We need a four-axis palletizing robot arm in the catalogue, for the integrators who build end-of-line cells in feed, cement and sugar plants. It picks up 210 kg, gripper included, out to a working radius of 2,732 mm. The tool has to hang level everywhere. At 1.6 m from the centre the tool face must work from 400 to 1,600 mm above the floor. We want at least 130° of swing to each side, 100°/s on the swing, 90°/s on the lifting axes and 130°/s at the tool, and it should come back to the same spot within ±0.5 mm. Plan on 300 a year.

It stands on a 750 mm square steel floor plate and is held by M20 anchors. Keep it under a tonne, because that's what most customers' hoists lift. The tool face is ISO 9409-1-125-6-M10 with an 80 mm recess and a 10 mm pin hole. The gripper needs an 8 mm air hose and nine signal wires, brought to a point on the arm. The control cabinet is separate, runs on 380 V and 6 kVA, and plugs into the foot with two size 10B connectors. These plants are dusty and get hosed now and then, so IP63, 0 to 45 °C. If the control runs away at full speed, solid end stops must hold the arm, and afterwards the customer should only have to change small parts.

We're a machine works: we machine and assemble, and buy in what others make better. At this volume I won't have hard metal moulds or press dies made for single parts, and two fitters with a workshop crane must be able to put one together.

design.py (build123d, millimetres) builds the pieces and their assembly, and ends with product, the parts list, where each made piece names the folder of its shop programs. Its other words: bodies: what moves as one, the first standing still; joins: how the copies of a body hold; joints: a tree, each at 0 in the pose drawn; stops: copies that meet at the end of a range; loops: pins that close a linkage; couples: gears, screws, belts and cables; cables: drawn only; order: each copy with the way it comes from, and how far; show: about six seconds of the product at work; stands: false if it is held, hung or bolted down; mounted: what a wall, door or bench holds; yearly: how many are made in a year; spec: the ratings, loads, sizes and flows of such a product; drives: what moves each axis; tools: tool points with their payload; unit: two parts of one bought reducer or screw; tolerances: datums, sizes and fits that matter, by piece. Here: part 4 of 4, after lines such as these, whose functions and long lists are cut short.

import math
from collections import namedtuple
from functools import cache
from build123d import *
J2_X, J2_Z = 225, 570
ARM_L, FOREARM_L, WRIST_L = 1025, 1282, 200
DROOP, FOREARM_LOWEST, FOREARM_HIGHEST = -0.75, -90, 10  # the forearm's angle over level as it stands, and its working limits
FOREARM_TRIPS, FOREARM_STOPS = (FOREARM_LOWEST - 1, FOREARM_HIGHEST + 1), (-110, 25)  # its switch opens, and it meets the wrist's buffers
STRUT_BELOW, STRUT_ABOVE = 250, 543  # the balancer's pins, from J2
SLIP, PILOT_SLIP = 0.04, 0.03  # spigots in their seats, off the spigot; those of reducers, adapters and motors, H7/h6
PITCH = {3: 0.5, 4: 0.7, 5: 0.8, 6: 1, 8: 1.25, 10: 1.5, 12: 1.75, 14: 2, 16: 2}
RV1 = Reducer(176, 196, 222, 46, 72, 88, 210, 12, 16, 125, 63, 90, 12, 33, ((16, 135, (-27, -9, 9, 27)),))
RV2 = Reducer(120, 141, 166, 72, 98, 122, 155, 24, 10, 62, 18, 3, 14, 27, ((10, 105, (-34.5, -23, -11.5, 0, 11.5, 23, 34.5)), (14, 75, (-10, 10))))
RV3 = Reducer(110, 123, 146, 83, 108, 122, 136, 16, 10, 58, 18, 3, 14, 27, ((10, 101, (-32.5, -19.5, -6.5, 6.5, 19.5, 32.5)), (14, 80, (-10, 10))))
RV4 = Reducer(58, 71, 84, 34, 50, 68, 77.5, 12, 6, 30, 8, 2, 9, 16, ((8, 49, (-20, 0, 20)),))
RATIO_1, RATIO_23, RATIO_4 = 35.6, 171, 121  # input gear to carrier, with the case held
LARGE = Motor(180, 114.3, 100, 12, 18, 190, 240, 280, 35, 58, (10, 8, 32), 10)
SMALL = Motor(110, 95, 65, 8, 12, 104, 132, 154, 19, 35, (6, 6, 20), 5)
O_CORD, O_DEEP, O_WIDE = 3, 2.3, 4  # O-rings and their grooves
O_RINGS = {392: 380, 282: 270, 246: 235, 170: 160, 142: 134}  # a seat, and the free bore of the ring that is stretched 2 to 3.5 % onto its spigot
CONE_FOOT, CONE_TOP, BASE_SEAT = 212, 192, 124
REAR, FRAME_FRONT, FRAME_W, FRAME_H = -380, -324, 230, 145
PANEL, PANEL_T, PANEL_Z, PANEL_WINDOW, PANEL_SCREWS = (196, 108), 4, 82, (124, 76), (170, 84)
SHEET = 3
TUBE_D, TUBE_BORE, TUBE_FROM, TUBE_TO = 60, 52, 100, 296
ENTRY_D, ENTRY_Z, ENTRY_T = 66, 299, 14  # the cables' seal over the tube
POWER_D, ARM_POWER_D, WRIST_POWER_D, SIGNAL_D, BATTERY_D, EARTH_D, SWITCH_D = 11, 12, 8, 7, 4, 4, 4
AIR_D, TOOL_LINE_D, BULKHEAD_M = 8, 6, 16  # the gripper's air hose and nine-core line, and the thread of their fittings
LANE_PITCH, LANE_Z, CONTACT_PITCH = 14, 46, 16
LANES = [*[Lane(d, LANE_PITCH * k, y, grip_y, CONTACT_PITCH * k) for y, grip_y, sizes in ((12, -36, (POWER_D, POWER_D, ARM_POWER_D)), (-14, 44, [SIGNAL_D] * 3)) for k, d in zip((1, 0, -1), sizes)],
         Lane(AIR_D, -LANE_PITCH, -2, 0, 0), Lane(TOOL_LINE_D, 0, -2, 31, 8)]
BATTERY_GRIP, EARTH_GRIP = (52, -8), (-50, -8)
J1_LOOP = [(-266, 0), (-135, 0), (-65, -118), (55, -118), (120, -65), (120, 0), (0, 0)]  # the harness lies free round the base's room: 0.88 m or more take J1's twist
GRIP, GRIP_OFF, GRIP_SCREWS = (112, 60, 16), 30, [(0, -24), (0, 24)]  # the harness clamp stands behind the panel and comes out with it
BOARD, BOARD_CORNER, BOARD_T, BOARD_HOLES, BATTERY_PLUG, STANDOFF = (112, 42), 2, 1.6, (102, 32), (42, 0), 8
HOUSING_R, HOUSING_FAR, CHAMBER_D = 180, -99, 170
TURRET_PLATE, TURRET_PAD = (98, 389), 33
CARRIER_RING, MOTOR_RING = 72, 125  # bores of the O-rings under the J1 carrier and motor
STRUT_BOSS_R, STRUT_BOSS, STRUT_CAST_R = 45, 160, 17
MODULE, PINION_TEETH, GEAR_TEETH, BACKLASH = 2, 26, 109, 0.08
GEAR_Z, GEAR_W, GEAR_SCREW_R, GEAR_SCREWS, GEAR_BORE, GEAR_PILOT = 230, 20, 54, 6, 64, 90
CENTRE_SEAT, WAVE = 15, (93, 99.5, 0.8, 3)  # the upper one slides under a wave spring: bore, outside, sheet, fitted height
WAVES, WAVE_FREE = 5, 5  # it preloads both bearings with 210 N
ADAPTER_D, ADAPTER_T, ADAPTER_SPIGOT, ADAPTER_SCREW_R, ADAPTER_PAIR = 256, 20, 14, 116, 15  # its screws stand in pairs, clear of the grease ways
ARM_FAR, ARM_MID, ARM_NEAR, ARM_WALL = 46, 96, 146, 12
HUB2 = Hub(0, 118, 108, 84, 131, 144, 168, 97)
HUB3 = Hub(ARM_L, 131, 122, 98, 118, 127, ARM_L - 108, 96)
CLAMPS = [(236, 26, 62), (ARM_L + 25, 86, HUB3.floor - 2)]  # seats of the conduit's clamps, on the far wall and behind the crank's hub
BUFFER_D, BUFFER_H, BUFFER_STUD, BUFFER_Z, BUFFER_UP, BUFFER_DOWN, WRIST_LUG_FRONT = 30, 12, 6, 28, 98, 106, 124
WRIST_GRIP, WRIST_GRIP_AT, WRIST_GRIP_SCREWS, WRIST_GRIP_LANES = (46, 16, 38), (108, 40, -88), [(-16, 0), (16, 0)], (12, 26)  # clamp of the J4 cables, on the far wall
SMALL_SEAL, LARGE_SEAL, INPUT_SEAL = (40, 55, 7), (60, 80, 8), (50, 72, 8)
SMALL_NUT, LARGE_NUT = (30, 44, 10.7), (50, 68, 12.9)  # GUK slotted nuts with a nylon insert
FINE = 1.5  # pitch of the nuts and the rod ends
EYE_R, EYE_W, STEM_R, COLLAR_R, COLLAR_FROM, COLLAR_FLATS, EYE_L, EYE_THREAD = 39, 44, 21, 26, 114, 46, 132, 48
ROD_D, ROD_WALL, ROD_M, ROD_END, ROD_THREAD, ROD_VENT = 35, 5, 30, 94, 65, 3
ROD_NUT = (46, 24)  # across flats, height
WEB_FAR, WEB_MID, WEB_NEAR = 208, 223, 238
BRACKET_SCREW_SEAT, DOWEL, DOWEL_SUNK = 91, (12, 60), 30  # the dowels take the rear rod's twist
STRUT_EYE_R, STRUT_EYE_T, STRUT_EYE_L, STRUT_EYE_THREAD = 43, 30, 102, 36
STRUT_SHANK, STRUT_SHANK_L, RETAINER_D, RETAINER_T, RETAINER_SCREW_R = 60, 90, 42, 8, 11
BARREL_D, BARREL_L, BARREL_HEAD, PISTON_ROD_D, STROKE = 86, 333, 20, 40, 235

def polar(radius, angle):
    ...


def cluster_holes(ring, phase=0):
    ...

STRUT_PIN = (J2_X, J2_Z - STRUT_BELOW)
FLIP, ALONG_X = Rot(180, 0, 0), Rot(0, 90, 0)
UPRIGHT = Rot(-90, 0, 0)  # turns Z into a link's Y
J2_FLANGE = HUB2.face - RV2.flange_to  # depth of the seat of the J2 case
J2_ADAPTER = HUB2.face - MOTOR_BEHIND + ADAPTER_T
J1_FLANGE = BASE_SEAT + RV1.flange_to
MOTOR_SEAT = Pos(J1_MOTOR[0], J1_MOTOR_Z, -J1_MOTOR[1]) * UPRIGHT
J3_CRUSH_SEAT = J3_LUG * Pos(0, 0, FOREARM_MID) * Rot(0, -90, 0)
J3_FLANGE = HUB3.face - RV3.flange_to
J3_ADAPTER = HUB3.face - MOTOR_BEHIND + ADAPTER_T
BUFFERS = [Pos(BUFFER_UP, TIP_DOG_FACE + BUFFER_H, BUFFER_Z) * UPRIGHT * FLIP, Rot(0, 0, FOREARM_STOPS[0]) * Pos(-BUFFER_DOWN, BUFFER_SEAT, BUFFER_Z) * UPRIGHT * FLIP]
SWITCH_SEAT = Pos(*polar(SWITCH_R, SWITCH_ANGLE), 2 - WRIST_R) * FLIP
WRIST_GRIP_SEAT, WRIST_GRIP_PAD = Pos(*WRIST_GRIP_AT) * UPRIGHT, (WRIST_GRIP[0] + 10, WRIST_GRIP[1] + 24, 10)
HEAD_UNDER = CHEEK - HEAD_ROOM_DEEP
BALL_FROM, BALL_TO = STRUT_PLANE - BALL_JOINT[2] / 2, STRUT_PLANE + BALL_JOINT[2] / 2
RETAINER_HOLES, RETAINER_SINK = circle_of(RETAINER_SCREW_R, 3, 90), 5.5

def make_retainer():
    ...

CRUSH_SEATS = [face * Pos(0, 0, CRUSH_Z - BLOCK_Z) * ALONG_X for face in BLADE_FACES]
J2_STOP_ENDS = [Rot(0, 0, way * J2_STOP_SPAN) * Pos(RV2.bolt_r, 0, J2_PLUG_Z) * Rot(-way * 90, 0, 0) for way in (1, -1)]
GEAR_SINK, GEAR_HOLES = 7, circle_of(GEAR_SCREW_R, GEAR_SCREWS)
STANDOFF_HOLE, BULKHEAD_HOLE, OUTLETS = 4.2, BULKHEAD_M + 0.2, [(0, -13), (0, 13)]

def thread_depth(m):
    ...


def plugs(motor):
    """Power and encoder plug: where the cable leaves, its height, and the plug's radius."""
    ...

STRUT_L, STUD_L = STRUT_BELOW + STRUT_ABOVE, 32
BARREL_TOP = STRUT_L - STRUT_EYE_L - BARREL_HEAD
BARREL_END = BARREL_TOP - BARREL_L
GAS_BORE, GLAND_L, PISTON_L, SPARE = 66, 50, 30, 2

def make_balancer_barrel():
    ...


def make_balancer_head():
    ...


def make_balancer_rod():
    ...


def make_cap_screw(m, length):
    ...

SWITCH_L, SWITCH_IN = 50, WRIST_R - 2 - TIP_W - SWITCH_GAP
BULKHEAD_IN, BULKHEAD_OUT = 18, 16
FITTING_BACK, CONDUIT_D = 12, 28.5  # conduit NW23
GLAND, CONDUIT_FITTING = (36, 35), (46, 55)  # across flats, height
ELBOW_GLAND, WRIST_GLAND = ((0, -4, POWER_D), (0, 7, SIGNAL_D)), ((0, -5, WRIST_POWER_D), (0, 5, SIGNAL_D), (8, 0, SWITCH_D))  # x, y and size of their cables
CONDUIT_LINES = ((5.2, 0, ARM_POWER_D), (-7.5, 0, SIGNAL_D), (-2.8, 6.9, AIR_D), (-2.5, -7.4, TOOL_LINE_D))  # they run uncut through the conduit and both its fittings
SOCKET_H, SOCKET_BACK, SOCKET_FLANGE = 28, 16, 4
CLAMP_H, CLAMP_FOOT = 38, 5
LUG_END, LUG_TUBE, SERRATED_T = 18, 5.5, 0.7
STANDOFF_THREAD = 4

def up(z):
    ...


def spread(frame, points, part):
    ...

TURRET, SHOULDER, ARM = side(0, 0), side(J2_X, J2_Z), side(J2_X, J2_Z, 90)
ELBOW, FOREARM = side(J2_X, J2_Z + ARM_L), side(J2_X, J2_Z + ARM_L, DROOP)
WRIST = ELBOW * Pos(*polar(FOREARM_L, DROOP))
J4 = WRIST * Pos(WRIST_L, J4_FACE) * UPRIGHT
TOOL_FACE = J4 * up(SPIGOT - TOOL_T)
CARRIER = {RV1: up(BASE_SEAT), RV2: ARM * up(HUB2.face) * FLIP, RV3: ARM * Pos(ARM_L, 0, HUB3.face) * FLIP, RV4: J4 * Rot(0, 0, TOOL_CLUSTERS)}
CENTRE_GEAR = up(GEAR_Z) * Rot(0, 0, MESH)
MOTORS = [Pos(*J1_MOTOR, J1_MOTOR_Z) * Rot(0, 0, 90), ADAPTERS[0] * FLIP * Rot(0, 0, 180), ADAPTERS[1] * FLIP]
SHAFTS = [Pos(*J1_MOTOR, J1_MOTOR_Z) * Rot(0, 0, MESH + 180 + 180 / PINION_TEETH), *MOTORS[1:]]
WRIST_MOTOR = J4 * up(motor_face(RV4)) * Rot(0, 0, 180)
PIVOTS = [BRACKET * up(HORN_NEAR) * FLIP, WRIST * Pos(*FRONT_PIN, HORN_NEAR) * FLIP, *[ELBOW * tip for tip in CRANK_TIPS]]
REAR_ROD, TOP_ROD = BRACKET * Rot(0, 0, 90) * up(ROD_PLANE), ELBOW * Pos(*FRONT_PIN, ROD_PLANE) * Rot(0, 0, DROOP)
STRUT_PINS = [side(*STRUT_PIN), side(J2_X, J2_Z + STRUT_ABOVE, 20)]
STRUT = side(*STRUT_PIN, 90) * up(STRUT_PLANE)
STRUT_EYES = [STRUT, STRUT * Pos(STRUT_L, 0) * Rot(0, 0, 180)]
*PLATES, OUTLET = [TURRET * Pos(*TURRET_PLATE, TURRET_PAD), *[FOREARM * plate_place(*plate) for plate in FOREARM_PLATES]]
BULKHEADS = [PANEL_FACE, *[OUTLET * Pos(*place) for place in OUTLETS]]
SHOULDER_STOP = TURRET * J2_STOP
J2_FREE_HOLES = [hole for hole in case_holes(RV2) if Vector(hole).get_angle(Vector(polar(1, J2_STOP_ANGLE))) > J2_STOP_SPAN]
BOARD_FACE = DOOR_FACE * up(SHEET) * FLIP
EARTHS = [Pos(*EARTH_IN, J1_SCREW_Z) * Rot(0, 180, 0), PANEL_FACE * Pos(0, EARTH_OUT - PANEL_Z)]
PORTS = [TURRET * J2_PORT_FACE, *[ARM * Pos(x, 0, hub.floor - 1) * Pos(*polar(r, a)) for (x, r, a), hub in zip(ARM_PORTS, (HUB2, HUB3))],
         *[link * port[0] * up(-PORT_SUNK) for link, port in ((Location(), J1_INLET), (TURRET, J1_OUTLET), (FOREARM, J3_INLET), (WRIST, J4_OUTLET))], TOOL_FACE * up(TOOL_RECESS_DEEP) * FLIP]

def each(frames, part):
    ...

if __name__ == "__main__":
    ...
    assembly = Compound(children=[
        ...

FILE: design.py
        STRUT * ALONG_X * make_balancer_rod(),  # Balancer piston rod-1
        STRUT * ALONG_X * make_balancer_barrel(),  # Balancer barrel-1
        STRUT * ALONG_X * make_balancer_head(),  # Balancer head-1
        *each([pin * up(BALL_TO) for pin in STRUT_PINS], make_retainer()),  # Retainer
        *[screw for pin in STRUT_PINS for screw in spread(pin * up(BALL_TO + RETAINER_T - RETAINER_SINK), RETAINER_HOLES, make_cap_screw(5, 12))],  # Retainer screw, thread lock
    ])


# ---- The product

ORANGE, BLACK = "#f59a16 paint", "black paint"
IRON, DUCTILE, SHAFT_STEEL, GEAR_STEEL, PLAIN_STEEL = "cast iron", "ductile iron", "alloy steel 42CrMo4", "case-hardening steel 16MnCr5", "steel C45"
X, Y, Z = (1, 0, 0), (0, 1, 0), (0, 0, 1)
REAR_SIDE, NEAR, BELOW = (-1, 0, 0), (0, -1, 0), (0, 0, -1)


def at(frame, *point):
    return [round(v, 3) for v in (frame * Pos(*point) if point else frame).position]


def way(frame, *direction):
    return [round(v, 5) for v in (frame * Pos(*direction)).position - frame.position]


def n(name, *numbers):
    return [f"{name}-{k}" for k in numbers or (1,)]


def run(name, last, first=1):
    return n(name, *range(first, last + 1))


def made(folder, material, finish, *threads):
    return {"folder": folder, "material": material, "finish": finish, **({"threads": list(threads)} if threads else {})}


def bought(name, material, finish, grams, *threads):
    return {"bought": name, "material": material, "finish": finish, "grams": grams, **({"threads": list(threads)} if threads else {})}


def screw(name, finish="blackened steel"):
    return {"bought": name, "finish": finish}


def o_ring(bore):
    return {"bought": f"ORING {bore}x{O_CORD}", "material": "rubber NBR"}


def thread(male, d, pitch, z0, z1, x=0, y=0):
    return {"male": male, "d": d, "pitch": pitch, "from": [x, y, z0], "to": [x, y, z1]}


def eye_thread(length, depth):
    return {"male": False, "d": ROD_M, "pitch": FINE, "from": [length, 0, 0], "to": [length - depth, 0, 0]}


def reducer_pieces(axis, rv, name, case, carrier, outer, inner, disc, crank, seal, gear):
    holes = [thread(False, holes[0], PITCH[holes[0]], 0, thread_depth(holes[0]), x, y) for holes in rv.rings for x, y in cluster_holes(holes)]
    top = GEAR_Z - BASE_SEAT
    gear_holes = [thread(False, 6, 1, top, top - 14, x, y) for x, y in GEAR_HOLES if rv is RV1]
    return {f"{axis} reducer case": bought(name, DUCTILE, ORANGE, case), f"{axis} reducer carrier": bought(name, DUCTILE, "steel", carrier, *holes),
            f"{axis} main bearing outer ring": bought(name, "bearing steel 100Cr6", "ground steel", outer), f"{axis} main bearing inner ring": bought(name, "bearing steel 100Cr6", "ground steel", inner),
            f"{axis} cycloid disc": bought(name, GEAR_STEEL, "ground steel", disc), f"{axis} planet crankshaft": bought(name, GEAR_STEEL, "ground steel", crank),
            f"{axis} output seal": bought(name, "rubber NBR", "black rubber", seal), f"{axis} input gear": bought(name, GEAR_STEEL, "ground steel", gear, *gear_holes),
            f"{axis} O-ring": o_ring(O_RINGS[2 * rv.case])}


def motor_pieces(kind, motor, name, housing, stator, rotor, brake, encoder, bearing):
    end = thread(False, motor.end_m, PITCH[motor.end_m], -motor.shaft_l, 2.4 * motor.end_m - motor.shaft_l)
    return {f"{kind} housing": bought(name, "aluminium 6063-T6", BLACK, housing), f"{kind} stator": bought(name, "electrical steel M270-35A", "copper", stator),
            f"{kind} rotor": bought(name, PLAIN_STEEL, "steel", rotor, end), f"{kind} brake": bought(name, PLAIN_STEEL, "zinc steel", brake), f"{kind} encoder": bought(name, "PBT-GF30", "green plastic", encoder),
            f"{kind} bearing outer ring": bought(name, "bearing steel 100Cr6", "ground steel", bearing), f"{kind} bearing inner ring": bought(name, "bearing steel 100Cr6", "ground steel", bearing)}


def two_rings(kind, name, outer, inner):
    return {f"{kind} outer ring": bought(name, "bearing steel 100Cr6", "ground steel", outer), f"{kind} inner ring": bought(name, "bearing steel 100Cr6", "ground steel", inner)}


def seal(size, grams):
    return bought("rotary shaft seal {} x {} x {}, type A, nbr".format(*size), "rubber NBR", "black rubber", grams)


def case_side(axis):
    return [*n(f"{axis} reducer case"), *run(f"{axis} main bearing outer ring", 2), *n(f"{axis} output seal")]


def carrier_side(axis):
    return [*n(f"{axis} reducer carrier"), *run(f"{axis} main bearing inner ring", 2), *run(f"{axis} cycloid disc", 2), *run(f"{axis} planet crankshaft", 3)]


def reducer(axis):
    return [*case_side(axis), *carrier_side(axis), *n(f"{axis} input gear")]


def stator_side(k, kind="Servo motor"):
    return [*[f"{kind} {part}-{k}" for part in ("housing", "stator", "brake", "encoder")], *n(f"{kind} bearing outer ring", 2 * k - 1, 2 * k)]


def rotor_side(k, kind="Servo motor"):
    return [f"{kind} rotor-{k}", *n(f"{kind} bearing inner ring", 2 * k - 1, 2 * k)]


def rings(kind, k):
    return [f"{kind} outer ring-{k}", f"{kind} inner ring-{k}"]


def fourth(name, k):
    return run(name, 4 * k, 4 * k - 3)


def pin_of(k):
    return f"Rod pin-{k}" if k < 3 else f"Crank pin-{k - 2}"


def cap_of(k):
    return f"Pivot cap-{k}" if k < 3 else f"Crank tip cap-{k - 2}"


def rod_part(name, k):
    return f"Rod {name}-{k}" if k < 3 else f"Left-hand rod {name}-{k - 2}"


def fitting_of(k):
    return ("Conduit fitting-1", "Conduit fitting-2", "Elbow gland-1", "Wrist gland-1")[k - 1]


def boss_side(k):
    return [*n("Pivot bearing outer ring", 2 * k - 1, 2 * k), f"Pivot seal-{k}", cap_of(k), *fourth("Pivot cap screw, thread lock", k)]


def eye_side(k):
    return [*[rod_part(name, k) for name in ("end", "eye", "lock nut")], pin_of(k), *n("Pivot bearing inner ring", 2 * k - 1, 2 * k), f"Pivot spacer-{k}", f"Pivot lock nut-{k}", *([f"Grease nipple-{k}"] if k < 3 else [])]


def plate_set(k):
    return [f"Cable plate-{k}", *fourth("Cable plate screw, thread lock", k), fitting_of(k), f"Gland nut-{k}"]

def drive_set(k):
    """Adapter and motor of J2 (k = 1) or J3 (k = 2)."""
    return [f"Motor adapter-{k}", f"Input seal-{k}", f"Adapter O-ring-{k}", *run("Adapter screw", 8 * k, 8 * k - 7), *stator_side(k + 1), *fourth("Motor screw", k + 1)]


def strut_pin_set(k):
    return [f"Balancer pin-{k}", f"Balancer pin screw, thread lock-{k}", f"Spherical bearing inner ring-{k}", f"Retainer-{k}", *run("Retainer screw, thread lock", 3 * k, 3 * k - 2)]


def put(names, source=None, travel=60, **more):
    return {"put": [names] if isinstance(names, str) else names, **({"from": source, "travel": travel} if source else {}), **more}


def group(name, source, travel, *steps):
    return [{"group": name, "steps": list(steps)}, put("@" + name, source, travel)]


def opposite(direction):
    return [-v for v in direction]


def plate_steps(k, out):
    return [*group(f"cable plate {k}", out, 40, put(f"Cable plate-{k}"), put(fitting_of(k), out, 30), put(f"Gland nut-{k}", opposite(out), 20)), put(fourth("Cable plate screw, thread lock", k), out, 20)]


def drive_steps(axis, k, bolts):
    return [*group(f"{axis} reducer", NEAR, 200, put(reducer(axis)), put(f"{axis} O-ring-1", Y, 90)), put(run(f"{axis} case screw", bolts), NEAR, 130),
            *group(f"{axis} adapter", Y, 100, put(f"Motor adapter-{k}"), put(f"Input seal-{k}", Y, 30), put(f"Adapter O-ring-{k}", NEAR, 20)), put(run("Adapter screw", 8 * k, 8 * k - 7), Y, 80),
            *group(f"{axis} motor", Y, 110, put(stator_side(k + 1) + rotor_side(k + 1)), put(f"Motor key-{k + 1}", way(SHAFTS[k], 1, 0, 0), 20)), put(fourth("Motor screw", k + 1), Y, 300),
            put(f"Input gear screw, thread lock-{k}", NEAR, 160)]


def seat_steps(k, eye):
    """A rod pivot's first bearing and seal; eye is the side that the rod's eye lies on."""
    return [put(rings("Pivot bearing", 2 * k - 1), eye, 40), put(f"Pivot seal-{k}", eye, 20)]


def nut_steps(k, source):
    """What goes onto the pin once it is in."""
    return [put(f"Pivot spacer-{k}", source, 70), put(rings("Pivot bearing", 2 * k), source, 70), put(f"Pivot lock nut-{k}", source, 50), put(cap_of(k), source, 20), put(fourth("Pivot cap screw, thread lock", k), source, 20)]


def rod_steps(name, frame, first, second):
    """Its pins are pressed into the eyes on the bench; on the robot they only slide into their bearings."""
    ends = (first, way(frame, -1, 0, 0)), (second, way(frame, 1, 0, 0))
    return group(name.lower(), NEAR, 80, put(f"{name}-1"), *[put(rod_part(part, k), out, 90) for part in ("end", "lock nut", "eye") for k, out in ends],
                 *[put(pin_of(k), NEAR if k < 3 else Y, 110) for k, _ in ends])


def hinge(name, on, moves, frame, axis=NEAR, **more):
    return {"name": name, "type": "hinge", "on": on, "moves": moves, "at": at(frame), "axis": axis, **more}


SERVO = "AC servo motor, 180 frame, 5.5 kW, 35 N m rated, 105 N m peak, 3000 rpm at most and 1500 rated, IP65, with shaft seal, 24 V holding brake 50 N m, thermal protector and 23-bit absolute encoder"
WRIST_SERVO = "AC servo motor, 110 frame, 1.2 kW, 4 N m rated, 12 N m peak, 3000 rpm, IP65, with shaft seal, 24 V holding brake 8 N m, thermal protector and 23-bit absolute encoder"
J1_REDUCER = f"hollow RV cycloidal reducer, 320C class, ratio {RATIO_1}, 3100 N m rated, main bearings for 20000 N m tilt rated, 39000 N m momentary"
GAS_SPRING = f"nitrogen gas spring balancer {BARREL_D} x {PISTON_ROD_D}, stroke {STROKE}, 18 kN extended, 26 kN compressed, with filling valve"
BRACKET_PINS = run("Bracket dowel", 2)
FITTING_THREAD, BULKHEAD_THREAD = thread(True, 32, 1.5, 0, -FITTING_BACK), thread(True, BULKHEAD_M, FINE, 0, -BULKHEAD_IN)

# Flange sealant lies under the cable plates, the pivots' caps, the J4 motor and the J2, J3 and J4 carriers
# The gaskets are closed-cell EPDM with an adhesive back; the pivots without a grease nipple are packed with grease for life
PIECES = {
    "Base": made("base", IRON, BLACK),
    "Turret": made("turret", DUCTILE, ORANGE),
    "Lower arm": made("lower_arm", DUCTILE, ORANGE),
    "Forearm": made("forearm", DUCTILE, ORANGE),
    "Wrist housing": made("wrist_housing", "aluminium A356", ORANGE),
    "Bell crank": made("bell_crank", DUCTILE, ORANGE),
    "Anchor bracket": made("anchor_bracket", DUCTILE, ORANGE),
    "Rod eye": made("rod_eye", DUCTILE, ORANGE, eye_thread(EYE_L, EYE_THREAD)),
    "Left-hand rod eye": made("left_rod_eye", DUCTILE, ORANGE, eye_thread(EYE_L, EYE_THREAD)),
    "Balancer eye": made("balancer_eye", DUCTILE, "#8c8a88 paint", eye_thread(STRUT_EYE_L, STRUT_EYE_THREAD)),
    "Rear rod": made("rear_rod", "structural steel S355", ORANGE),
    "Top rod": made("top_rod", "structural steel S355", ORANGE),
    "Rod end": made("rod_end", "structural steel S355", ORANGE, thread(True, ROD_M, FINE, ROD_END, ROD_END + ROD_THREAD)),
    "Left-hand rod end": made("left_rod_end", "structural steel S355", ORANGE, thread(True, ROD_M, FINE, ROD_END, ROD_END + ROD_THREAD)),
    "Rod pin": made("rod_pin", SHAFT_STEEL, ORANGE),
    "Crank pin": made("crank_pin", SHAFT_STEEL, ORANGE),
    "Crank shaft": made("crank_shaft", SHAFT_STEEL, ORANGE),
    "Wrist shaft": made("wrist_shaft", SHAFT_STEEL, "blackened steel"),
    "Wrist sleeve": made("wrist_sleeve", SHAFT_STEEL, "blackened steel"),
    "Pivot spacer": made("pivot_spacer", PLAIN_STEEL, "ground steel"),
    "Hub spacer": made("hub_spacer", PLAIN_STEEL, "ground steel"),
    "Wrist spacer": made("wrist_spacer", PLAIN_STEEL, "ground steel"),
    "Balancer pin": made("balancer_pin", SHAFT_STEEL, "zinc steel"),
    "Retainer": made("retainer", PLAIN_STEEL, "zinc steel"),
    "Hub cap": made("hub_cap", "aluminium 6061-T6", BLACK),
    "Pivot cap": made("pivot_cap", "aluminium 6061-T6", BLACK),
    "Crank tip cap": made("pivot_cap", "aluminium 6061-T6", ORANGE),
    "Motor adapter": made("motor_adapter", PLAIN_STEEL, "blackened steel"),
    "Tool flange": made("tool_flange", PLAIN_STEEL, "blackened steel"),
    "J1 pinion": made("j1_pinion", GEAR_STEEL, "ground steel"),
    "Centre gear": made("centre_gear", GEAR_STEEL, "ground steel"),
    "Cable tube": made("cable_tube", PLAIN_STEEL, "blackened steel"),
    "Stop pin": made("stop_pin", SHAFT_STEEL, "blackened steel"),
    "Stop block": made("stop_block", PLAIN_STEEL, "blackened steel"),
    "Crush tube": made("crush_tube", "structural steel S355", "blackened steel"),
    "Elbow crush tube": made("elbow_crush_tube", "structural steel S355", "blackened steel"),
    "Shoulder stop": made("shoulder_stop", PLAIN_STEEL, "blackened steel"),
    "Crush plug": made("crush_plug", "aluminium 6061-T6", "aluminium"),
    "Connector panel": made("connector_panel", "steel DC01", BLACK),
    "Battery door": made("battery_door", "steel DC01", BLACK),
    "Bottom cover": made("bottom_cover", "steel DC01", BLACK),
    "Cable plate": made("cable_plate", "steel DC01", BLACK),
    "Outlet plate": made("outlet_plate", "steel DC01", BLACK),
    "Panel gasket": made("panel_gasket", "foam", "black rubber"),
    "Door gasket": made("door_gasket", "foam", "black rubber"),
    "Cover gasket": made("cover_gasket", "foam", "black rubber"),
    "Battery board": made("battery_board", "FR4", "green"),
    **reducer_pieces("J1", RV1, J1_REDUCER, 14500, 37000, 1000, 1300, 7900, 2200, 150, 1200),
    **two_rings("J1 input bearing", J1_REDUCER, 70, 80),
    **reducer_pieces("J2", RV2, "RV cycloidal reducer, 500N class, ratio 171, 4900 N m rated, main bearings for 11000 N m tilt", 13200, 21000, 900, 1400, 5000, 1300, 120, 1100),
    **reducer_pieces("J3", RV3, "RV cycloidal reducer, 380N class, ratio 171, 3700 N m rated, main bearings for 7000 N m tilt", 8000, 18000, 500, 800, 4100, 1100, 80, 1100),
    **reducer_pieces("J4", RV4, "RV cycloidal reducer, 42N class, ratio 121, 410 N m rated, main bearings for 1600 N m tilt", 2100, 2400, 180, 240, 650, 180, 20, 150),
    **motor_pieces("Servo motor", LARGE, SERVO, 6000, 10500, 8500, 3800, 200, 190),
    **motor_pieces("Wrist motor", SMALL, WRIST_SERVO, 1550, 1700, 1500, 650, 100, 40),
    **two_rings("Centre bearing", "deep groove ball bearing 61816, 80 x 100 x 10", 70, 82),
    **two_rings("Hub bearing", "taper roller bearing 32010, 50 x 80 x 20", 125, 245),
    **two_rings("Pivot bearing", "taper roller bearing 32006, 30 x 55 x 17", 56, 114),
    **two_rings("Spherical bearing", "maintenance-free spherical plain bearing GE35UK, 35 x 55 x 25", 110, 120),
    "Balancer barrel": bought(GAS_SPRING, PLAIN_STEEL, BLACK, 7400),
    "Balancer head": bought(GAS_SPRING, PLAIN_STEEL, "zinc steel", 1100, thread(True, ROD_M, FINE, BARREL_TOP + BARREL_HEAD, BARREL_TOP + BARREL_HEAD + STUD_L)),
    "Balancer piston rod": bought(GAS_SPRING, SHAFT_STEEL, "blackened steel", 3800, thread(True, ROD_M, FINE, STRUT_EYE_L, STRUT_EYE_L - STUD_L)),
    "Hub seal": seal(LARGE_SEAL, 39),
    "Pivot seal": seal(SMALL_SEAL, 18),
    "Input seal": seal(INPUT_SEAL, 36),
    "Adapter O-ring": o_ring(O_RINGS[CHAMBER_D]),
    "Carrier O-ring": o_ring(CARRIER_RING),
    "Motor O-ring": o_ring(MOTOR_RING),
    "Hub lock nut": bought("self-locking slotted nut GUK M50x1.5, with nylon insert", PLAIN_STEEL, "steel", 140, thread(False, LARGE_NUT[0], FINE, 0, LARGE_NUT[2])),
    "Pivot lock nut": bought("self-locking slotted nut GUK M30x1.5, with nylon insert", PLAIN_STEEL, "steel", 55, thread(False, SMALL_NUT[0], FINE, 0, SMALL_NUT[2])),
    "Rod lock nut": bought("hexagon nut DIN 934 M30x1.5", PLAIN_STEEL, ORANGE, 220, thread(False, ROD_M, FINE, 0, ROD_NUT[1])),
    "Left-hand rod lock nut": bought("hexagon nut DIN 934 M30x1.5, left-hand", PLAIN_STEEL, ORANGE, 220, thread(False, ROD_M, FINE, 0, ROD_NUT[1])),
    "Motor key": bought("parallel key DIN6885 A 10 x 8 x 32, steel C45", PLAIN_STEEL, "steel", 19),
    "Wrist motor key": bought("parallel key DIN6885 A 6 x 6 x 20, steel C45", PLAIN_STEEL, "steel", 5),
    "Grease nipple": bought("grease nipple M10x1, DIN 71412 A, straight", "mild steel S235", "zinc steel", 6, thread(True, 10, 1, -5.5, 0)),
    "Grease plug": bought("taper screw plug DIN906 M10x1, steel, hexagon socket 5", "mild steel S235", "blackened steel", 4, thread(True, 10, 1, 0, -8)),
    "Stop buffer": bought("polyurethane stop buffer 30 x 12 with M6 stud", "TPU", "black rubber", 16, thread(True, 6, 1, 0, -BUFFER_STUD)),
    "Wave spring washer": {**bought(f"wave spring washer for a bearing of 100 mm, {WAVE[1]} x {WAVE[0]} x {WAVE[2]}, {WAVES} waves, {WAVE_FREE} high when free", "spring steel", "blackened steel", 6), "flexible": True},
    "Proximity switch": bought("inductive proximity switch M12 x 50, flush, 4 mm, normally closed, 24 V, IP67, with lead", "brass C360", "nickel", 28, thread(True, 12, 1, -SWITCH_IN, SWITCH_L - SWITCH_IN - 6)),
    "Switch nut": bought("thin hexagon nut M12x1, 17 across flats", "brass C360", "nickel", 4.5, thread(False, 12, 1, 0, -4)),
    "Air union": bought("push-in bulkhead union for 8 mm hose, M16x1.5, 10 bar, with sealing ring", "brass C360", "nickel", 40, BULKHEAD_THREAD),
    "Tool socket": bought("keyed circular panel socket M12 A, 12 pins, 30 V 1.5 A, M16x1.5, IP67", "brass C360", "nickel", 30, BULKHEAD_THREAD),
    "Bulkhead nut": bought("thin hexagon nut M16x1.5, 19 across flats", "brass C360", "nickel", 4, thread(False, BULKHEAD_M, FINE, 0, -4)),
    "Power socket": bought("keyed heavy-duty panel socket, size 10B, 12 contacts and earth, 690 V 40 A", "aluminium A380", "dark grey paint", 260),
    "Signal socket": bought("keyed heavy-duty panel socket, size 10B, 42 contacts, 250 V 10 A", "aluminium A380", "dark grey paint", 200),
    "Socket gasket": bought("flange gasket for a size 10B panel socket", "rubber NBR", "black rubber", 1),
    "Conduit fitting": bought(f"straight conduit gland M32 x 1.5 for NW23, with strain relief and a slit sealing insert for lines of {' and '.join(str(d) for _, _, d in CONDUIT_LINES)} mm, nylon, IP66", "PA6", "black plastic", 75, FITTING_THREAD),
    **{name: bought(f"cable gland M32 x 1.5 with insert for cables of {' and '.join(str(d) for _, _, d in cables)} mm, nylon, IP68", "PA6", "black plastic", 32, FITTING_THREAD)
       for name, cables in (("Elbow gland", ELBOW_GLAND), ("Wrist gland", WRIST_GLAND))},
    "Gland nut": bought("gland locknut M32 x 1.5, nylon", "PA6", "black plastic", 6, thread(False, 32, 1.5, 0, -7)),
    "Cable entry": bought("split round cable entry grommet for eight lines, 66 mm, IP65", "TPE", "black rubber", 45),
    "Conduit clamp": bought("conduit clamp NW23, one screw", "PA6", "black plastic", 20),
    "Harness clamp": bought("split cable clamp block for ten lines, with rubber inserts and two posts", "aluminium 6063-T6", "aluminium", 270),
    "Wrist cable clamp": bought("split cable clamp block for two cables, with rubber inserts", "aluminium 6063-T6", BLACK, 62),
    "Earth lug": bought("bare ring terminal 6 mm2, M6", "copper", "tin", 2.1),
    "Earth washer": bought("serrated lock washer DIN 6798 A, M6", "spring steel", "zinc steel", 0.4),
    "Earth screw": screw("ISO4762 M6x10", "zinc steel"),
    "Standoff": bought(f"blind clinch spacer M3, {STANDOFF_HOLE} x {STANDOFF}, steel", PLAIN_STEEL, "blackened steel", 0.7, thread(False, 3, PITCH[3], STANDOFF, STANDOFF - STANDOFF_THREAD)),
    "Bracket dowel": bought("hardened dowel pin {} m6 x {}, with drawing thread and air flat, ISO 8735".format(*DOWEL), "bearing steel 100Cr6", "blackened steel", 50),
    **{name: screw("ISO4762 " + size, ORANGE) for name, size in (
        ("J1 case screw", "M16x50"), ("J2 case screw", "M10x45"), ("J2 carrier screw", "M10x40"), ("J2 inner screw", "M14x45"), ("J3 case screw", "M10x45"), ("J3 carrier screw", "M10x40"),
        ("J3 inner screw", "M14x45"), ("J4 case screw", "M6x20"), ("Bracket screw", "M12x80"))},
    **{name: screw("ISO4762 " + size) for name, size in (
        ("J1 carrier screw", "M16x50"), ("Stop block screw, thread lock", "M12x35"), ("Socket screw, thread lock", "M4x8"), ("Board screw", "M3x5"), ("Centre gear screw, thread lock", "M6x25"), ("Pinion screw, thread lock", "M10x50"),
        ("Shoulder stop screw", "M10x65"), ("Wrist shaft screw, thread lock", "M6x16"), ("Balancer pin screw, thread lock", "M12x35"), ("Wrist clamp screw", "M6x50"), ("Harness clamp screw, thread lock", "M6x50"),
        ("Motor screw", "M12x35"), ("Adapter screw", "M10x35"), ("Input gear screw, thread lock", "M10x130"), ("Clamp screw", "M6x12"), ("J4 input gear screw, thread lock", "M5x55"),
        ("J4 carrier screw", "M8x25"), ("Wrist motor screw, thread lock", "M8x25"), ("Crank shaft screw", "M10x35"), ("Retainer screw, thread lock", "M5x12"))},
    **{name: screw("ISO7380 M5x10") for name in ("Door screw, thread lock", "Bottom cover screw, thread lock", "Cable plate screw, thread lock")},
    **{name: screw("ISO10642 M4x12") for name in ("Hub cap screw, thread lock", "Pivot cap screw, thread lock")},
    "Panel screw, thread lock": screw("ISO7380 M6x12"),
}

BODIES = {
    "base": ["Base-1"],
    "turret": ["Turret-1", *case_side("J1"), "J1 O-ring-1", *run("J1 case screw", 12), "Centre bearing outer ring-1", "Wave spring washer-1", "Hub seal-4", "Cable entry-1", "Stop pin-1", "Motor O-ring-1", *stator_side(1), *fourth("Motor screw", 1),
               *case_side("J2"), "J2 O-ring-1", *run("J2 case screw", len(J2_FREE_HOLES)), *drive_set(1), *n("Grease plug", 1, 5), *plate_set(1), "Anchor bracket-1", *run("Bracket screw", 4), *BRACKET_PINS,
               *boss_side(1), *strut_pin_set(1), "Shoulder stop-1", *run("Shoulder stop screw", 2), *run("Crush plug", 2)],
    "centre gear": ["Centre gear-1", "J1 input gear-1", "J1 input bearing inner ring-1", "Centre bearing inner ring-1", *run("Centre gear screw, thread lock", 6)],
    "J1 rotor": [*rotor_side(1), "Motor key-1", "J1 pinion-1", "Pinion screw, thread lock-1"],
    "J2 rotor": [*rotor_side(2), "Motor key-2", "J2 input gear-1", "Input gear screw, thread lock-1"],
    "lower arm": ["Lower arm-1", "Elbow crush tube-1", *carrier_side("J2"), *run("J2 carrier screw", 21), *run("J2 inner screw", 6), *carrier_side("J3"), *run("J3 carrier screw", 18), *run("J3 inner screw", 6),
                  *n("Grease plug", 2, 3), *run("Conduit clamp", 2), *run("Clamp screw", 2), "Crank shaft-1", *run("Crank shaft screw", 6), *n("Hub bearing inner ring", 1, 2), "Hub spacer-1", "Hub lock nut-1", *strut_pin_set(2)],
    "J3 rotor": [*rotor_side(3), "Motor key-3", "J3 input gear-1", "Input gear screw, thread lock-2"],
    "forearm": ["Forearm-1", *case_side("J3"), "J3 O-ring-1", *run("J3 case screw", 16), *drive_set(2), "Grease plug-6", *plate_set(2), *plate_set(3), *plate_set(4), *n("Hub bearing outer ring", 3, 4), *n("Hub seal", 2, 3),
                "Outlet plate-1", *fourth("Cable plate screw, thread lock", 5), "Air union-2", "Tool socket-1", *n("Bulkhead nut", 2, 3)],
    "crank": ["Bell crank-1", *n("Hub bearing outer ring", 1, 2), "Hub seal-1", "Hub cap-1", *fourth("Hub cap screw, thread lock", 1), *boss_side(3), *boss_side(4)],
    "rear rod": ["Rear rod-1", *eye_side(1), *eye_side(3)],
    "top rod": ["Top rod-1", *eye_side(2), *eye_side(4)],
    "wrist": ["Wrist housing-1", "Wrist shaft-1", "Wrist spacer-1", "Wrist sleeve-1", "Hub lock nut-2", *n("Hub bearing inner ring", 3, 4), *n("Hub cap", 2, 3), *run("Hub cap screw, thread lock", 12, 5), *case_side("J4"), "J4 O-ring-1",
              *run("J4 case screw", 12), "Grease plug-7", *stator_side(1, "Wrist motor"), *run("Wrist motor screw, thread lock", 4), *boss_side(2),
              "Proximity switch-1", "Switch nut-1", "Wrist cable clamp-1", *run("Wrist clamp screw", 2), *run("Wrist shaft screw, thread lock", 6), *run("Stop buffer", 2)],
    "J4 rotor": [*rotor_side(1, "Wrist motor"), "Wrist motor key-1", "J4 input gear-1", "J4 input gear screw, thread lock-1"],
    "flange": ["Tool flange-1", "Grease plug-8", *carrier_side("J4"), *run("J4 carrier screw", 9)],
    "balancer barrel": ["Balancer barrel-1", "Balancer head-1", "Balancer eye-2", "Spherical bearing outer ring-2"],
    "balancer rod": ["Balancer piston rod-1", "Balancer eye-1", "Spherical bearing outer ring-1"],
}

BOSSES = ["Anchor bracket-1", "Wrist housing-1", "Bell crank-1", "Bell crank-1"]
# The standoffs are clinched into the door, and the cable entry is a grommet that is pushed in
PRESSED = [
    ("Cable tube-1", "Base-1"), *[(standoff, "Battery door-1") for standoff in run("Standoff", 4)], *[(pin, "Turret-1") for pin in BRACKET_PINS],
    ("Cable entry-1", "Turret-1"), ("Stop pin-1", "Turret-1"), *[(tube, "Stop block-1") for tube in run("Crush tube", 2)], *[(plug, "Shoulder stop-1") for plug in run("Crush plug", 2)],
    ("Centre bearing inner ring-1", "Centre gear-1"), *zip(run("Input seal", 2), run("Motor adapter", 2)),
    *zip(run("Hub seal", 4), ("Bell crank-1", "Forearm-1", "Forearm-1", "Turret-1")), *zip(run("Hub bearing outer ring", 4), ("Bell crank-1", "Bell crank-1", "Forearm-1", "Forearm-1")),
    ("Wrist shaft-1", "Wrist housing-1"), *[(pin_of(k), rod_part("eye", k)) for k in (1, 2, 3, 4)],
    *[(part, boss) for k, boss in enumerate(BOSSES, 1) for part in boss_side(k)[:3]],
    ("Balancer pin-1", "Turret-1"), ("Balancer pin-2", "Lower arm-1"), ("Elbow crush tube-1", "Lower arm-1"), *zip(run("Spherical bearing outer ring", 2), run("Balancer eye", 2)),
]

ORDER = [
    put("Base-1"), put("Cable tube-1", Z, 60), put("Stop block-1", Z), put(run("Stop block screw, thread lock", 2), Z, 70),
    *[put(f"Crush tube-{k}", way(seat, *Z), 20) for k, seat in enumerate(CRUSH_SEATS, 1)],
    put("Earth lug-1", BELOW, 110), put("Earth washer-1", BELOW, 110), put("Earth screw-1", BELOW, 110), put("Earth washer-2", REAR_SIDE, 20), put("Earth screw-2", REAR_SIDE, 20),
    put("Panel gasket-1", REAR_SIDE, 20), put("Door gasket-1", NEAR, 90), put(run("Carrier O-ring", 4), Z, 190),
    *group("connector panel", REAR_SIDE, 70, put("Connector panel-1"), put(run("Socket gasket", 2), REAR_SIDE, 20), put(["Power socket-1", "Signal socket-1"], REAR_SIDE, 30), put(run("Socket screw, thread lock", 8), REAR_SIDE, 40),
           put("Air union-1", REAR_SIDE, 30), put("Bulkhead nut-1", X, 30), put("Harness clamp-1", X, 30), put(run("Harness clamp screw, thread lock", 2), X, 60)),
    put(run("Panel screw, thread lock", 4), REAR_SIDE, 20),
    *group("battery door", NEAR, 100, put("Battery door-1"), put(run("Standoff", 4), NEAR, 20), put("Battery board-1", Y, 20), put(run("Board screw", 4), Y, 20)),
    put(run("Door screw, thread lock", 4), NEAR, 100),
    *group("turret", Z, 200, put("Turret-1"), put("Stop pin-1", BELOW, 50), put("Balancer pin-1", NEAR, 100), put("Balancer pin screw, thread lock-1", Y, 260), put("Hub seal-4", BELOW, 120),
           *group("J1 reducer", BELOW, 110, put(case_side("J1") + carrier_side("J1")), put("J1 O-ring-1", Z, 40),
                  # the centre bearing is pressed on by its inner ring on the bench, with the end of the input gear's hub on the anvil
                  *group("centre gear", Z, 30, put(["J1 input gear-1", *rings("J1 input bearing", 1)]), put("Centre gear-1", Z, 30), put(run("Centre gear screw, thread lock", 6), Z, 40),
                         put(rings("Centre bearing", 1), Z, 20)),
                  put("Wave spring washer-1", Z, 20)),
           put(run("J1 case screw", 12), BELOW, 80)),
    put("Cable entry-1", path=[[0, 0, 46], [0, -120, 0]]),
    put(run("J1 carrier screw", 12), BELOW, 160), put("Cover gasket-1", BELOW, 20), put("Bottom cover-1", BELOW, 20), put(run("Bottom cover screw, thread lock", 6), BELOW, 20),
    put("Motor O-ring-1", Z, 430), *group("J1 motor", Z, 430, put(stator_side(1) + rotor_side(1)), put("Motor key-1", way(SHAFTS[0], 1, 0, 0), 20), put("J1 pinion-1", BELOW, 70), put("Pinion screw, thread lock-1", BELOW, 80)),
    put(fourth("Motor screw", 1), Z, 300),
    *drive_steps("J2", 1, len(J2_FREE_HOLES)), *plate_steps(1, NEAR), put("Grease plug-1", X, 20),
    *group("shoulder stop", NEAR, 140, put("Shoulder stop-1"), *[put(f"Crush plug-{k}", way(SHOULDER_STOP * end, *Z), 20) for k, end in enumerate(J2_STOP_ENDS, 1)]),
    put(run("Shoulder stop screw", 2), NEAR, 130),
    *group("lower arm", NEAR, 220, put("Lower arm-1"), put("Balancer pin-2", NEAR, 100), put("Balancer pin screw, thread lock-2", Y, 60), put(run("Conduit clamp", 2), NEAR, 100), put(run("Clamp screw", 2), NEAR, 110),
           put("Elbow crush tube-1", way(ARM * J3_CRUSH_SEAT, *Z), 20)),
    put(run("J2 carrier screw", 21) + run("J2 inner screw", 6), NEAR, 90),
    *group("forearm", Y, 100, put("Forearm-1"), *drive_steps("J3", 2, 16), *plate_steps(2, NEAR), *plate_steps(3, Y), *plate_steps(4, Y),
           *group("outlet plate", Y, 40, put("Outlet plate-1"), put(["Air union-2", "Tool socket-1"], Y, 30), put(n("Bulkhead nut", 2, 3), NEAR, 30)), put(fourth("Cable plate screw, thread lock", 5), Y, 20),
           put(rings("Hub bearing", 3), NEAR, 40), put("Hub seal-2", NEAR, 20), put("Wrist spacer-1", Y, 110), put(rings("Hub bearing", 4), Y, 40), put("Hub seal-3", Y, 20)),
    put(run("J3 carrier screw", 18) + run("J3 inner screw", 6), NEAR, 80), put(n("Grease plug", 2, 3), NEAR, 40),
    *group("wrist", X, 150, put("Wrist housing-1"), *[put(f"Stop buffer-{k}", way(WRIST * seat, *Z), 20) for k, seat in enumerate(BUFFERS, 1)],
           *group("J4 reducer", BELOW, 60, put(reducer("J4")), put("J4 O-ring-1", Z, 40)), put(run("J4 case screw", 12), BELOW, 60),
           *group("J4 motor", Z, 420, put(stator_side(1, "Wrist motor") + rotor_side(1, "Wrist motor")), put("Wrist motor key-1", way(WRIST_MOTOR, 1, 0, 0), 20)),
           put(run("Wrist motor screw, thread lock", 4), Z, 380), put("J4 input gear screw, thread lock-1", BELOW, 80), put("Tool flange-1", BELOW, 20), put(run("J4 carrier screw", 9), BELOW, 50), *seat_steps(2, NEAR)),
    put("Wrist shaft-1", NEAR, 210), put(run("Wrist shaft screw, thread lock", 6), NEAR, 30), put("Wrist sleeve-1", Y, 60), put("Hub lock nut-2", Y, 30),
    put("Proximity switch-1", Y, 50), put("Switch nut-1", Y, 30), put("Wrist cable clamp-1", Z, 30), put(run("Wrist clamp screw", 2), Z),
    put("Hub cap-2", NEAR, 20), put(fourth("Hub cap screw, thread lock", 2), NEAR, 20), put("Hub cap-3", Y, 20), put(fourth("Hub cap screw, thread lock", 3), Y, 20),
    put("Crank shaft-1", NEAR, 30), put(run("Crank shaft screw", 6), NEAR, 130),
    *group("anchor bracket", NEAR, 40, put("Anchor bracket-1"), *seat_steps(1, NEAR)), put(run("Bracket screw", 4), NEAR, 120), put(BRACKET_PINS, NEAR, 120),
    *rod_steps("Rear rod", REAR_ROD, 1, 3), *nut_steps(1, Y), *rod_steps("Top rod", TOP_ROD, 4, 2), *nut_steps(2, Y),
    *group("crank", NEAR, 100, put("Bell crank-1"), put(rings("Hub bearing", 1), Y, 40), put("Hub seal-1", Y, 20), *seat_steps(3, Y), *seat_steps(4, Y)),
    put("Hub spacer-1", NEAR, 70), put(rings("Hub bearing", 2), NEAR, 50), put("Hub lock nut-1", NEAR, 30), put("Hub cap-1", NEAR, 20), put(fourth("Hub cap screw, thread lock", 1), NEAR, 20),
    *nut_steps(3, NEAR), *nut_steps(4, NEAR), put(run("Grease nipple", 2), NEAR, 20),
    *group("balancer", NEAR, 60, put(["Balancer barrel-1", "Balancer head-1", "Balancer piston rod-1"]), put("Balancer eye-1", BELOW, 50), put("Balancer eye-2", Z, 50),
           put(rings("Spherical bearing", 1), NEAR, 40), put(rings("Spherical bearing", 2), NEAR, 40)),
    put(run("Retainer", 2), NEAR, 20), put(run("Retainer screw, thread lock", 6), NEAR, 30),  # the balancer is fitted empty, and charged now
    *[put(f"Grease plug-{k}", way(PORTS[k - 1], 0, 0, 1), 30) for k in range(4, 9)],
]

BEND = 3.5  # cable diameters
CONTACTS = REAR - PANEL_T + SOCKET_BACK


def on(body, frame, *points):
    return [(body, (frame * Pos(*point)).position) for point in points]


def cable(d, *route, bend=BEND):
    """Straight runs between the route's corners, each corner rounded."""
    ways = [(b - a).normalized() for (_, a), (_, b) in zip(route, route[1:])]
    through = [(*route[0], ways[0])]
    for (body, corner), a, b in zip(route[1:], ways, ways[1:]):
        lead = bend * d * math.tan(math.radians(a.get_angle(b) / 2))
        through += [(body, corner - a * lead, a), (body, corner + b * lead, b)] if lead > d / 4 else [(body, corner, (a + b).normalized())]
    through.append((*route[-1], ways[-1]))
    return {"d": d, "finish": "black rubber", "through": [[body, [round(v, 2) for v in point], [round(v, 4) for v in heading]] for body, point, heading in through]}


def to_plug(body, frame, motor, which, lead=50):
    tip, z, _ = plugs(motor)[which]
    return on(body, frame, (tip + lead, 0, z), (tip, 0, z))


def beside(points, shift):
    """The corners of a level route, shifted to its right."""
    rights = [Vector(b[1] - a[1], a[0] - b[0]).normalized() for a, b in zip(points, points[1:])]
    return [Vector(point) + (a + b) * (shift / (1 + a.dot(b))) for point, a, b in zip(points, rights[:1] + rights, rights + rights[-1:])]


def through_j1(k, gap, level):
    """From the panel through the harness clamp, along the duct, round the base's room, up the cable tube, and into the turret's cable way."""
    lane = LANES[k]
    start, z = REAR - PANEL_T + BULKHEAD_IN if lane.grip_y == 0 else CONTACTS, PANEL_Z + lane.grip_z
    loop = [(corner.X, corner.Y, LANE_Z + lane.x) for corner in beside(J1_LOOP, lane.y)[:-1]]
    return [*on("base", Location(), (start, lane.grip_y, z), (GRIP_END + 14, lane.grip_y, z), *loop, (lane.x, lane.y, LANE_Z + lane.x), (lane.x, lane.y, TUBE_FROM + 20)),
            *on("turret", Location(), (lane.x, lane.y, ENTRY_Z + ENTRY_T + 5), (lane.x, gap, level))]


def to_conduit(k, gap, level, line):
    x, y, size = CONDUIT_LINES[line]
    return cable(size, *through_j1(k, gap, level), *on("turret", PLATES[0], (x, y, -TURRET_PAD - gap), (x, y, FITTING_TIP)))


def from_conduit(line, *depths):
    return on("forearm", PLATES[1], *[(*CONDUIT_LINES[line][:2], depth) for depth in depths])


def to_wrist(line, x, y):
    return [*from_conduit(line, BREAKOUT), *on("forearm", PLATES[1], (CONDUIT_LINES[line][0], -2.5 * y - x, 1.5 * x - 66)), *on("forearm", PLATES[3], (x, y, -38 - 1.5 * x), (x, y, 80 - x))]


FITTING_TIP, BREAKOUT, GRIP_END = SHEET + CONDUIT_FITTING[1], -20, REAR + GRIP_OFF + GRIP[2]
SHOULDER_LOOP = 190  # the conduit stands out this far from the turret's plate, so that it has slack at every angle of J2
CLAMPED = [ARM * Pos(*seat) * up(CLAMP_H) for seat in CLAMPS]
CABLES = [
    cable(POWER_D, *through_j1(0, 23, 363), *on("turret", Location(), (92, 23, 363), (95, 290, 363)), *to_plug("turret", MOTORS[0], LARGE, 0)),
    cable(POWER_D, *through_j1(1, 23, 376), *on("turret", Location(), (92, 23, 376), (56, 251, 400)), *to_plug("turret", MOTORS[1], LARGE, 0)),
    to_conduit(2, 23, 390, 0),
    cable(SIGNAL_D, *through_j1(3, 4, 355), *on("turret", Location(), (112, 4, 355), (112, 315, 355)), *to_plug("turret", MOTORS[0], LARGE, 1, 60)),
    cable(SIGNAL_D, *through_j1(4, 4, 368), *on("turret", Location(), (110, 4, 368), (94, 359, 400)), *to_plug("turret", MOTORS[1], LARGE, 1, 40)),
    to_conduit(5, 4, 389, 1),
    # the conduit hangs free from the turret's fitting to the arm's first clamp, and from the second to the forearm's fitting; as the arm leans forward it sinks away from the rear rod.
    # The loop over the elbow is 700 long; drawn tight at J3's lowest angle it needs 660
    cable(CONDUIT_D, *on("turret", PLATES[0], (0, 0, FITTING_TIP), (0, 0, SHOULDER_LOOP)), *on("lower arm", ARM, (134, 20, 158)), *on("lower arm", CLAMPED[0], (-42, 0, 0), (90, 0, 0)),
          *on("lower arm", ARM, (480, 64, ARM_MID), (610, 64, ARM_MID), (818, -6, 88), (900, 24, 162)), *on("lower arm", CLAMPED[1], (-58, 0, 0), (170, 0, 0)),
          *on("forearm", FOREARM, (112, 192, 64)), *on("forearm", PLATES[1], (0, 0, 204), (0, 0, FITTING_TIP)), bend=3),
    *[cable(d, *from_conduit(which, BREAKOUT, -60 + 25 * which), *on("forearm", PLATES[2], (x, y, -30 - 25 * which), (x, y, out)), *to_plug("forearm", MOTORS[2], LARGE, which))
      for which, ((x, y, d), out) in enumerate(zip(ELBOW_GLAND, (125, 233)))],
    *[cable(d, *to_wrist(which, x, y), *on("forearm", FOREARM, (FOREARM_L - 90, -y, -165 - 14 * which)), *on("wrist", WRIST, (0, -y, -175 - 18 * which)),
            *on("wrist", WRIST * WRIST_GRIP_SEAT, (0, 70, high), (0, -30, high)), *to_plug("wrist", WRIST_MOTOR, SMALL, which, lead))
      for which, ((x, y, d), high, lead) in enumerate(zip(WRIST_GLAND, WRIST_GRIP_LANES, (40, 32)))],
    cable(BATTERY_D, *on("base", BOARD_FACE * Pos(*BATTERY_PLUG, STANDOFF + BOARD_T), (0, 0, 7), (0, 0, 110)),
          *on("base", Pos(0, BATTERY_GRIP[0], PANEL_Z + BATTERY_GRIP[1]), (-120, 0, 0), (CONTACTS, 0, 0))),
    {**cable(EARTH_D, *on("base", Pos(0, EARTH_GRIP[0], PANEL_Z + EARTH_GRIP[1]), (CONTACTS, 0, 0), (-150, 0, 0)), *on("base", EARTHS[0], (LUG_END + 10, 0, LUG_TUBE / 2), (LUG_END, 0, LUG_TUBE / 2))), "finish": "green plastic"},
    to_conduit(6, 15, 407, 2),
    to_conduit(7, 11, 378, 3),
    *[cable(CONDUIT_LINES[line][2], *from_conduit(line, FITTING_TIP, -40), *on("forearm", PLATES[1], (10, y, -46)), *on("forearm", outlet, (0, 0, -50), (0, 0, SHEET - BULKHEAD_IN)))
      for line, y, outlet in zip((2, 3), (70, -70), BULKHEADS[1:])],

    cable(SWITCH_D, *to_wrist(1, *WRIST_GLAND[2][:2]), *on("forearm", FOREARM, (FOREARM_L - 90, 0, -155)), *on("wrist", WRIST, (0, 0, -163)), *on("wrist", WRIST * SWITCH_SEAT, (0, 0, 55), (0, 0, SWITCH_L - SWITCH_IN))),
    # the arm's power and signal cables end inside the forearm, in moulded breakouts that are drawn as forks
    *[cable(CONDUIT_LINES[line][2], *from_conduit(line, FITTING_TIP, BREAKOUT)) for line in (0, 1)],
]


def fit(frame, diameter, z, size="H7"):
    return {"at": at(frame, *polar(diameter / 2, 90), z), "size": size}


TOLERANCES = {
    "Base": {"features": [fit(up(BASE_SEAT), 2 * RV1.carrier, 2)]},
    "Turret": {"features": [fit(Pos(0, J1_FLANGE) * UPRIGHT, 2 * RV1.case, 10), fit(Pos(J2_X, J2_Z, J2_FLANGE), 2 * RV2.case, -10), fit(Pos(J2_X, J2_Z, J2_ADAPTER), CHAMBER_D, 7),
                            fit(MOTOR_SEAT, LARGE.pilot, -3), fit(Pos(*STRUT_PIN, STRUT_BOSS), STRUT_SHANK, -40)]},
    "Lower arm": {"features": [fit(Pos(0, 0, HUB2.face), 2 * RV2.carrier, -2), fit(Pos(ARM_L, 0, HUB3.face), 2 * RV3.carrier, -2), fit(Pos(STRUT_ABOVE, 0, STRUT_BOSS), STRUT_SHANK, -40)]},
    "Forearm": {"features": [fit(up(J3_FLANGE), 2 * RV3.case, -8), fit(up(J3_ADAPTER), CHAMBER_D, 7)]},
    "Wrist housing": {"features": [fit(up(HEAD_UNDER), LARGE_SEAL[0], -10)]},
    "Motor adapter": {"features": [fit(up(ADAPTER_T), CHAMBER_D - PILOT_SLIP, 2, "js7"), fit(up(0), LARGE.pilot, 3)]},
    "together": [["Turret", "Anchor bracket"]],
}

product = {
    "name": "Four-axis palletizing robot arm, 210 kg",
    "yearly": 300,
    "pieces": PIECES,
    "bodies": BODIES,
    "joins": [[a, b, "press"] for a, b in PRESSED] + [[rod_part("end", k), rod, "weld"] for k, rod in enumerate(["Rear rod-1", "Top rod-1"] * 2, 1)]
             + [[gasket, "Base-1", "glue"] for gasket in ("Panel gasket-1", "Door gasket-1", "Cover gasket-1")],
    # J2 and J3 have their whole ranges only together: the controller keeps the forearm between straight down and 10 degrees over level, where the top rod has 218 mm of lever.
    # One degree past either limit the wrist's proximity switch opens the stop circuit, whatever the encoders say. From full speed and load, with 0.1 s of delay, the brakes
    # then stop it in 13.5 degrees upward and 18.7 downward, before the wrist's buffers; at the upper one the rod still has 122 mm of lever and carries 3.8 kN.
    # J2's forward plug meets the arm 5.7 degrees, or 15.5 mm, before the rear rod's eye meets the balancer's boss.
    # A runaway at full speed (3.1 kJ) flattens it by 14 mm at 430 kN: block, pocket and dog hold the arm, but a drive that keeps pushing bends the rear rod, and the reducer must be looked at.
    "joints": [
        hinge("J1", "base", "turret", CARRIER[RV1], Z, range=[-150, 150]),
        hinge("J2", "turret", "lower arm", SHOULDER * up(HUB2.face), range=[-89.7, 42], after={"J3": FOREARM_STOPS[1] - 2 - DROOP - 42}),
        hinge("J3", "lower arm", "forearm", ELBOW * up(HUB3.face), range=[-65 - DROOP, 88 - DROOP], after={"J2": FOREARM_STOPS[1] - 5 - 88}),
        hinge("J4", "wrist", "flange", J4, Z, range=[-360, 360]),
        hinge("centre gear", "turret", "centre gear", CENTRE_GEAR, Z),
        hinge("J1 rotor", "turret", "J1 rotor", SHAFTS[0], Z),
        hinge("J2 rotor", "turret", "J2 rotor", SHAFTS[1]),
        hinge("J3 rotor", "forearm", "J3 rotor", SHAFTS[2]),
        hinge("J4 rotor", "wrist", "J4 rotor", WRIST_MOTOR, Z),
        hinge("crank", "lower arm", "crank", ELBOW * up(WEB_MID)),
        hinge("rear rod", "turret", "rear rod", PIVOTS[0]),
        hinge("wrist pivot", "forearm", "wrist", WRIST),
        hinge("top rod", "crank", "top rod", PIVOTS[3]),
        hinge("balancer swing", "lower arm", "balancer barrel", STRUT_EYES[1]),
        {"name": "balancer stroke", "type": "slide", "on": "balancer barrel", "moves": "balancer rod", "at": at(STRUT, BARREL_END, 0, 0), "axis": Z, "range": [-SPARE, STROKE - SPARE]},
    ],
    "stops": [{"joint": "balancer stroke", "at": end, "between": ["Balancer piston rod-1", "Balancer barrel-1"]} for end in (-SPARE, STROKE - SPARE)],
    "loops": [
        {"between": ["rear rod", "crank"], "at": at(PIVOTS[2]), "axis": NEAR},
        {"between": ["top rod", "wrist"], "at": at(PIVOTS[1]), "axis": NEAR},
        {"between": ["balancer rod", "turret"], "at": at(STRUT), "axis": NEAR},
    ],
    "couples": [
        {"follows": "centre gear", "drive": "J1", "ratio": -RATIO_1, "between": ["J1 input gear-1", "J1 planet crankshaft-1"], "unit": True},
        {"follows": "J1 rotor", "drive": "centre gear", "ratio": -GEAR_TEETH / PINION_TEETH, "between": ["J1 pinion-1", "Centre gear-1"]},
        {"follows": "J2 rotor", "drive": "J2", "ratio": RATIO_23, "between": ["J2 input gear-1", "J2 planet crankshaft-1"], "unit": True},
        {"follows": "J3 rotor", "drive": "J3", "ratio": -RATIO_23, "between": ["J3 input gear-1", "J3 planet crankshaft-1"], "unit": True},
        {"follows": "J4 rotor", "drive": "J4", "ratio": RATIO_4, "between": ["J4 input gear-1", "J4 planet crankshaft-1"], "unit": True},
    ],
    # Rated and peak are the reducers'; each drive's own limit holds its motor to that peak, at 52, 71, 54 and 8.2 N m. With 210 kg, J3 holds 3450 N m at most, as the rods take the wrist's moment, and the balancer leaves J2 4400 N m at most
    "drives": [
        {"joint": "J1", "by": ["Servo motor stator-1", "Servo motor rotor-1"], "rated": 3100, "peak": 7800, "speed": 118, "brake": True},
        {"joint": "J2", "by": ["Servo motor stator-2", "Servo motor rotor-2"], "rated": 4900, "peak": 12200, "speed": 105, "brake": True},
        {"joint": "J3", "by": ["Servo motor stator-3", "Servo motor rotor-3"], "rated": 3700, "peak": 9300, "speed": 105, "brake": True},
        {"joint": "J4", "by": ["Wrist motor stator-1", "Wrist motor rotor-1"], "rated": 400, "peak": 1000, "speed": 148, "brake": True},
    ],
    "tools": [{"on": "Tool flange-1", "at": at(TOOL_FACE), "payload_kg": 210}],
    # The cabinet is left out, with its main breaker, fuses, drives, 24 V supply and two-channel stop circuit; they end at the two sockets in the base.
    # Rails: 3 x 380 V mains, 6 kVA, to the cabinet; four drive outputs to 380 V; 24 V 5 A for the brakes; 5 V 1 A for the encoders; 3.6 V from the battery board.
    # J1, J2, J3 motor: drives 1 to 3, 18 A rated, 54 A peak for a second, 4 x 2.5 mm2; brake: outputs 1 to 3, 24 V 1.3 A, 2 x 0.75 mm2; cables 1, 2, and 3, 7, 19, 8 in a row, from the power socket.
    # J4 motor: drive 4, 3 A rated, 9 A peak, 4 x 0.75 mm2; brake: output 4, 24 V 0.6 A; cables 3, 7, 19, 10.
    # The brakes' pairs cross from the signal socket into the motor cables inside the connector box
    # Cable 7 is the conduit. The arm's power and signal cables (3, 6), the air hose and the gripper's line run uncut through it and both its fittings, and go on in the forearm as 19, 20, 16 and 17.
    # Encoders with the motors' thermal protectors: serial inputs of drives 1 to 4, 5 V 0.15 A each; cables 4 (J1), 5 (J2), 6, 7, 20, 9 (J3) and 6, 7, 20, 11 (J4), from the signal socket.
    # Battery board: 3.6 V through a 100 mA fuse, 0.3 mA with the power off, to the four encoders' battery cores at the signal socket; cable 12.
    # Earth: cable 13, 6 mm2, from the power socket to the base; each motor's earth core to the link that it is bolted to; the outer earth screw takes the site's conductor.
    # Gripper: air to 10 bar from the panel's union through lines 14, 7, 16, and nine cores of 24 V 1.5 A from the signal socket through cables 15, 7, 17, to the forearm's outlet plate.
    # Proximity switch: 24 V 10 mA, a limit input of the stop circuit; cables 6, 7, 20, 18, from the signal socket.
    # The stop buttons on cabinet and pendant cut the drives' torque and the 24 V, so that all four brakes close.
    "cables": CABLES,
    "order": ORDER,
    "show": [{"move": {"J2": -45, "J3": 5}, "seconds": 1.2}, {"move": {"J2": -10, "J3": 15}, "seconds": 1}, {"move": {"J1": -90, "J4": 180}, "seconds": 1.4},
             {"move": {"J2": -70, "J3": 40}, "seconds": 1.2}, {"move": {"J2": 5, "J3": -20}, "seconds": 1.2}, {"move": {"J1": 0, "J2": 0, "J3": 0, "J4": 0}, "seconds": 1.4}],
    "tolerances": TOLERANCES,
    "stands": False,
    "mounted": ["Base-1"],
    "spec": {"grams": 880000, "volts": 380, "watts": 6000, "ip": 63, "celsius": [0, 45], "mates": [["Tool flange-1", "PCD 125"]]},
}
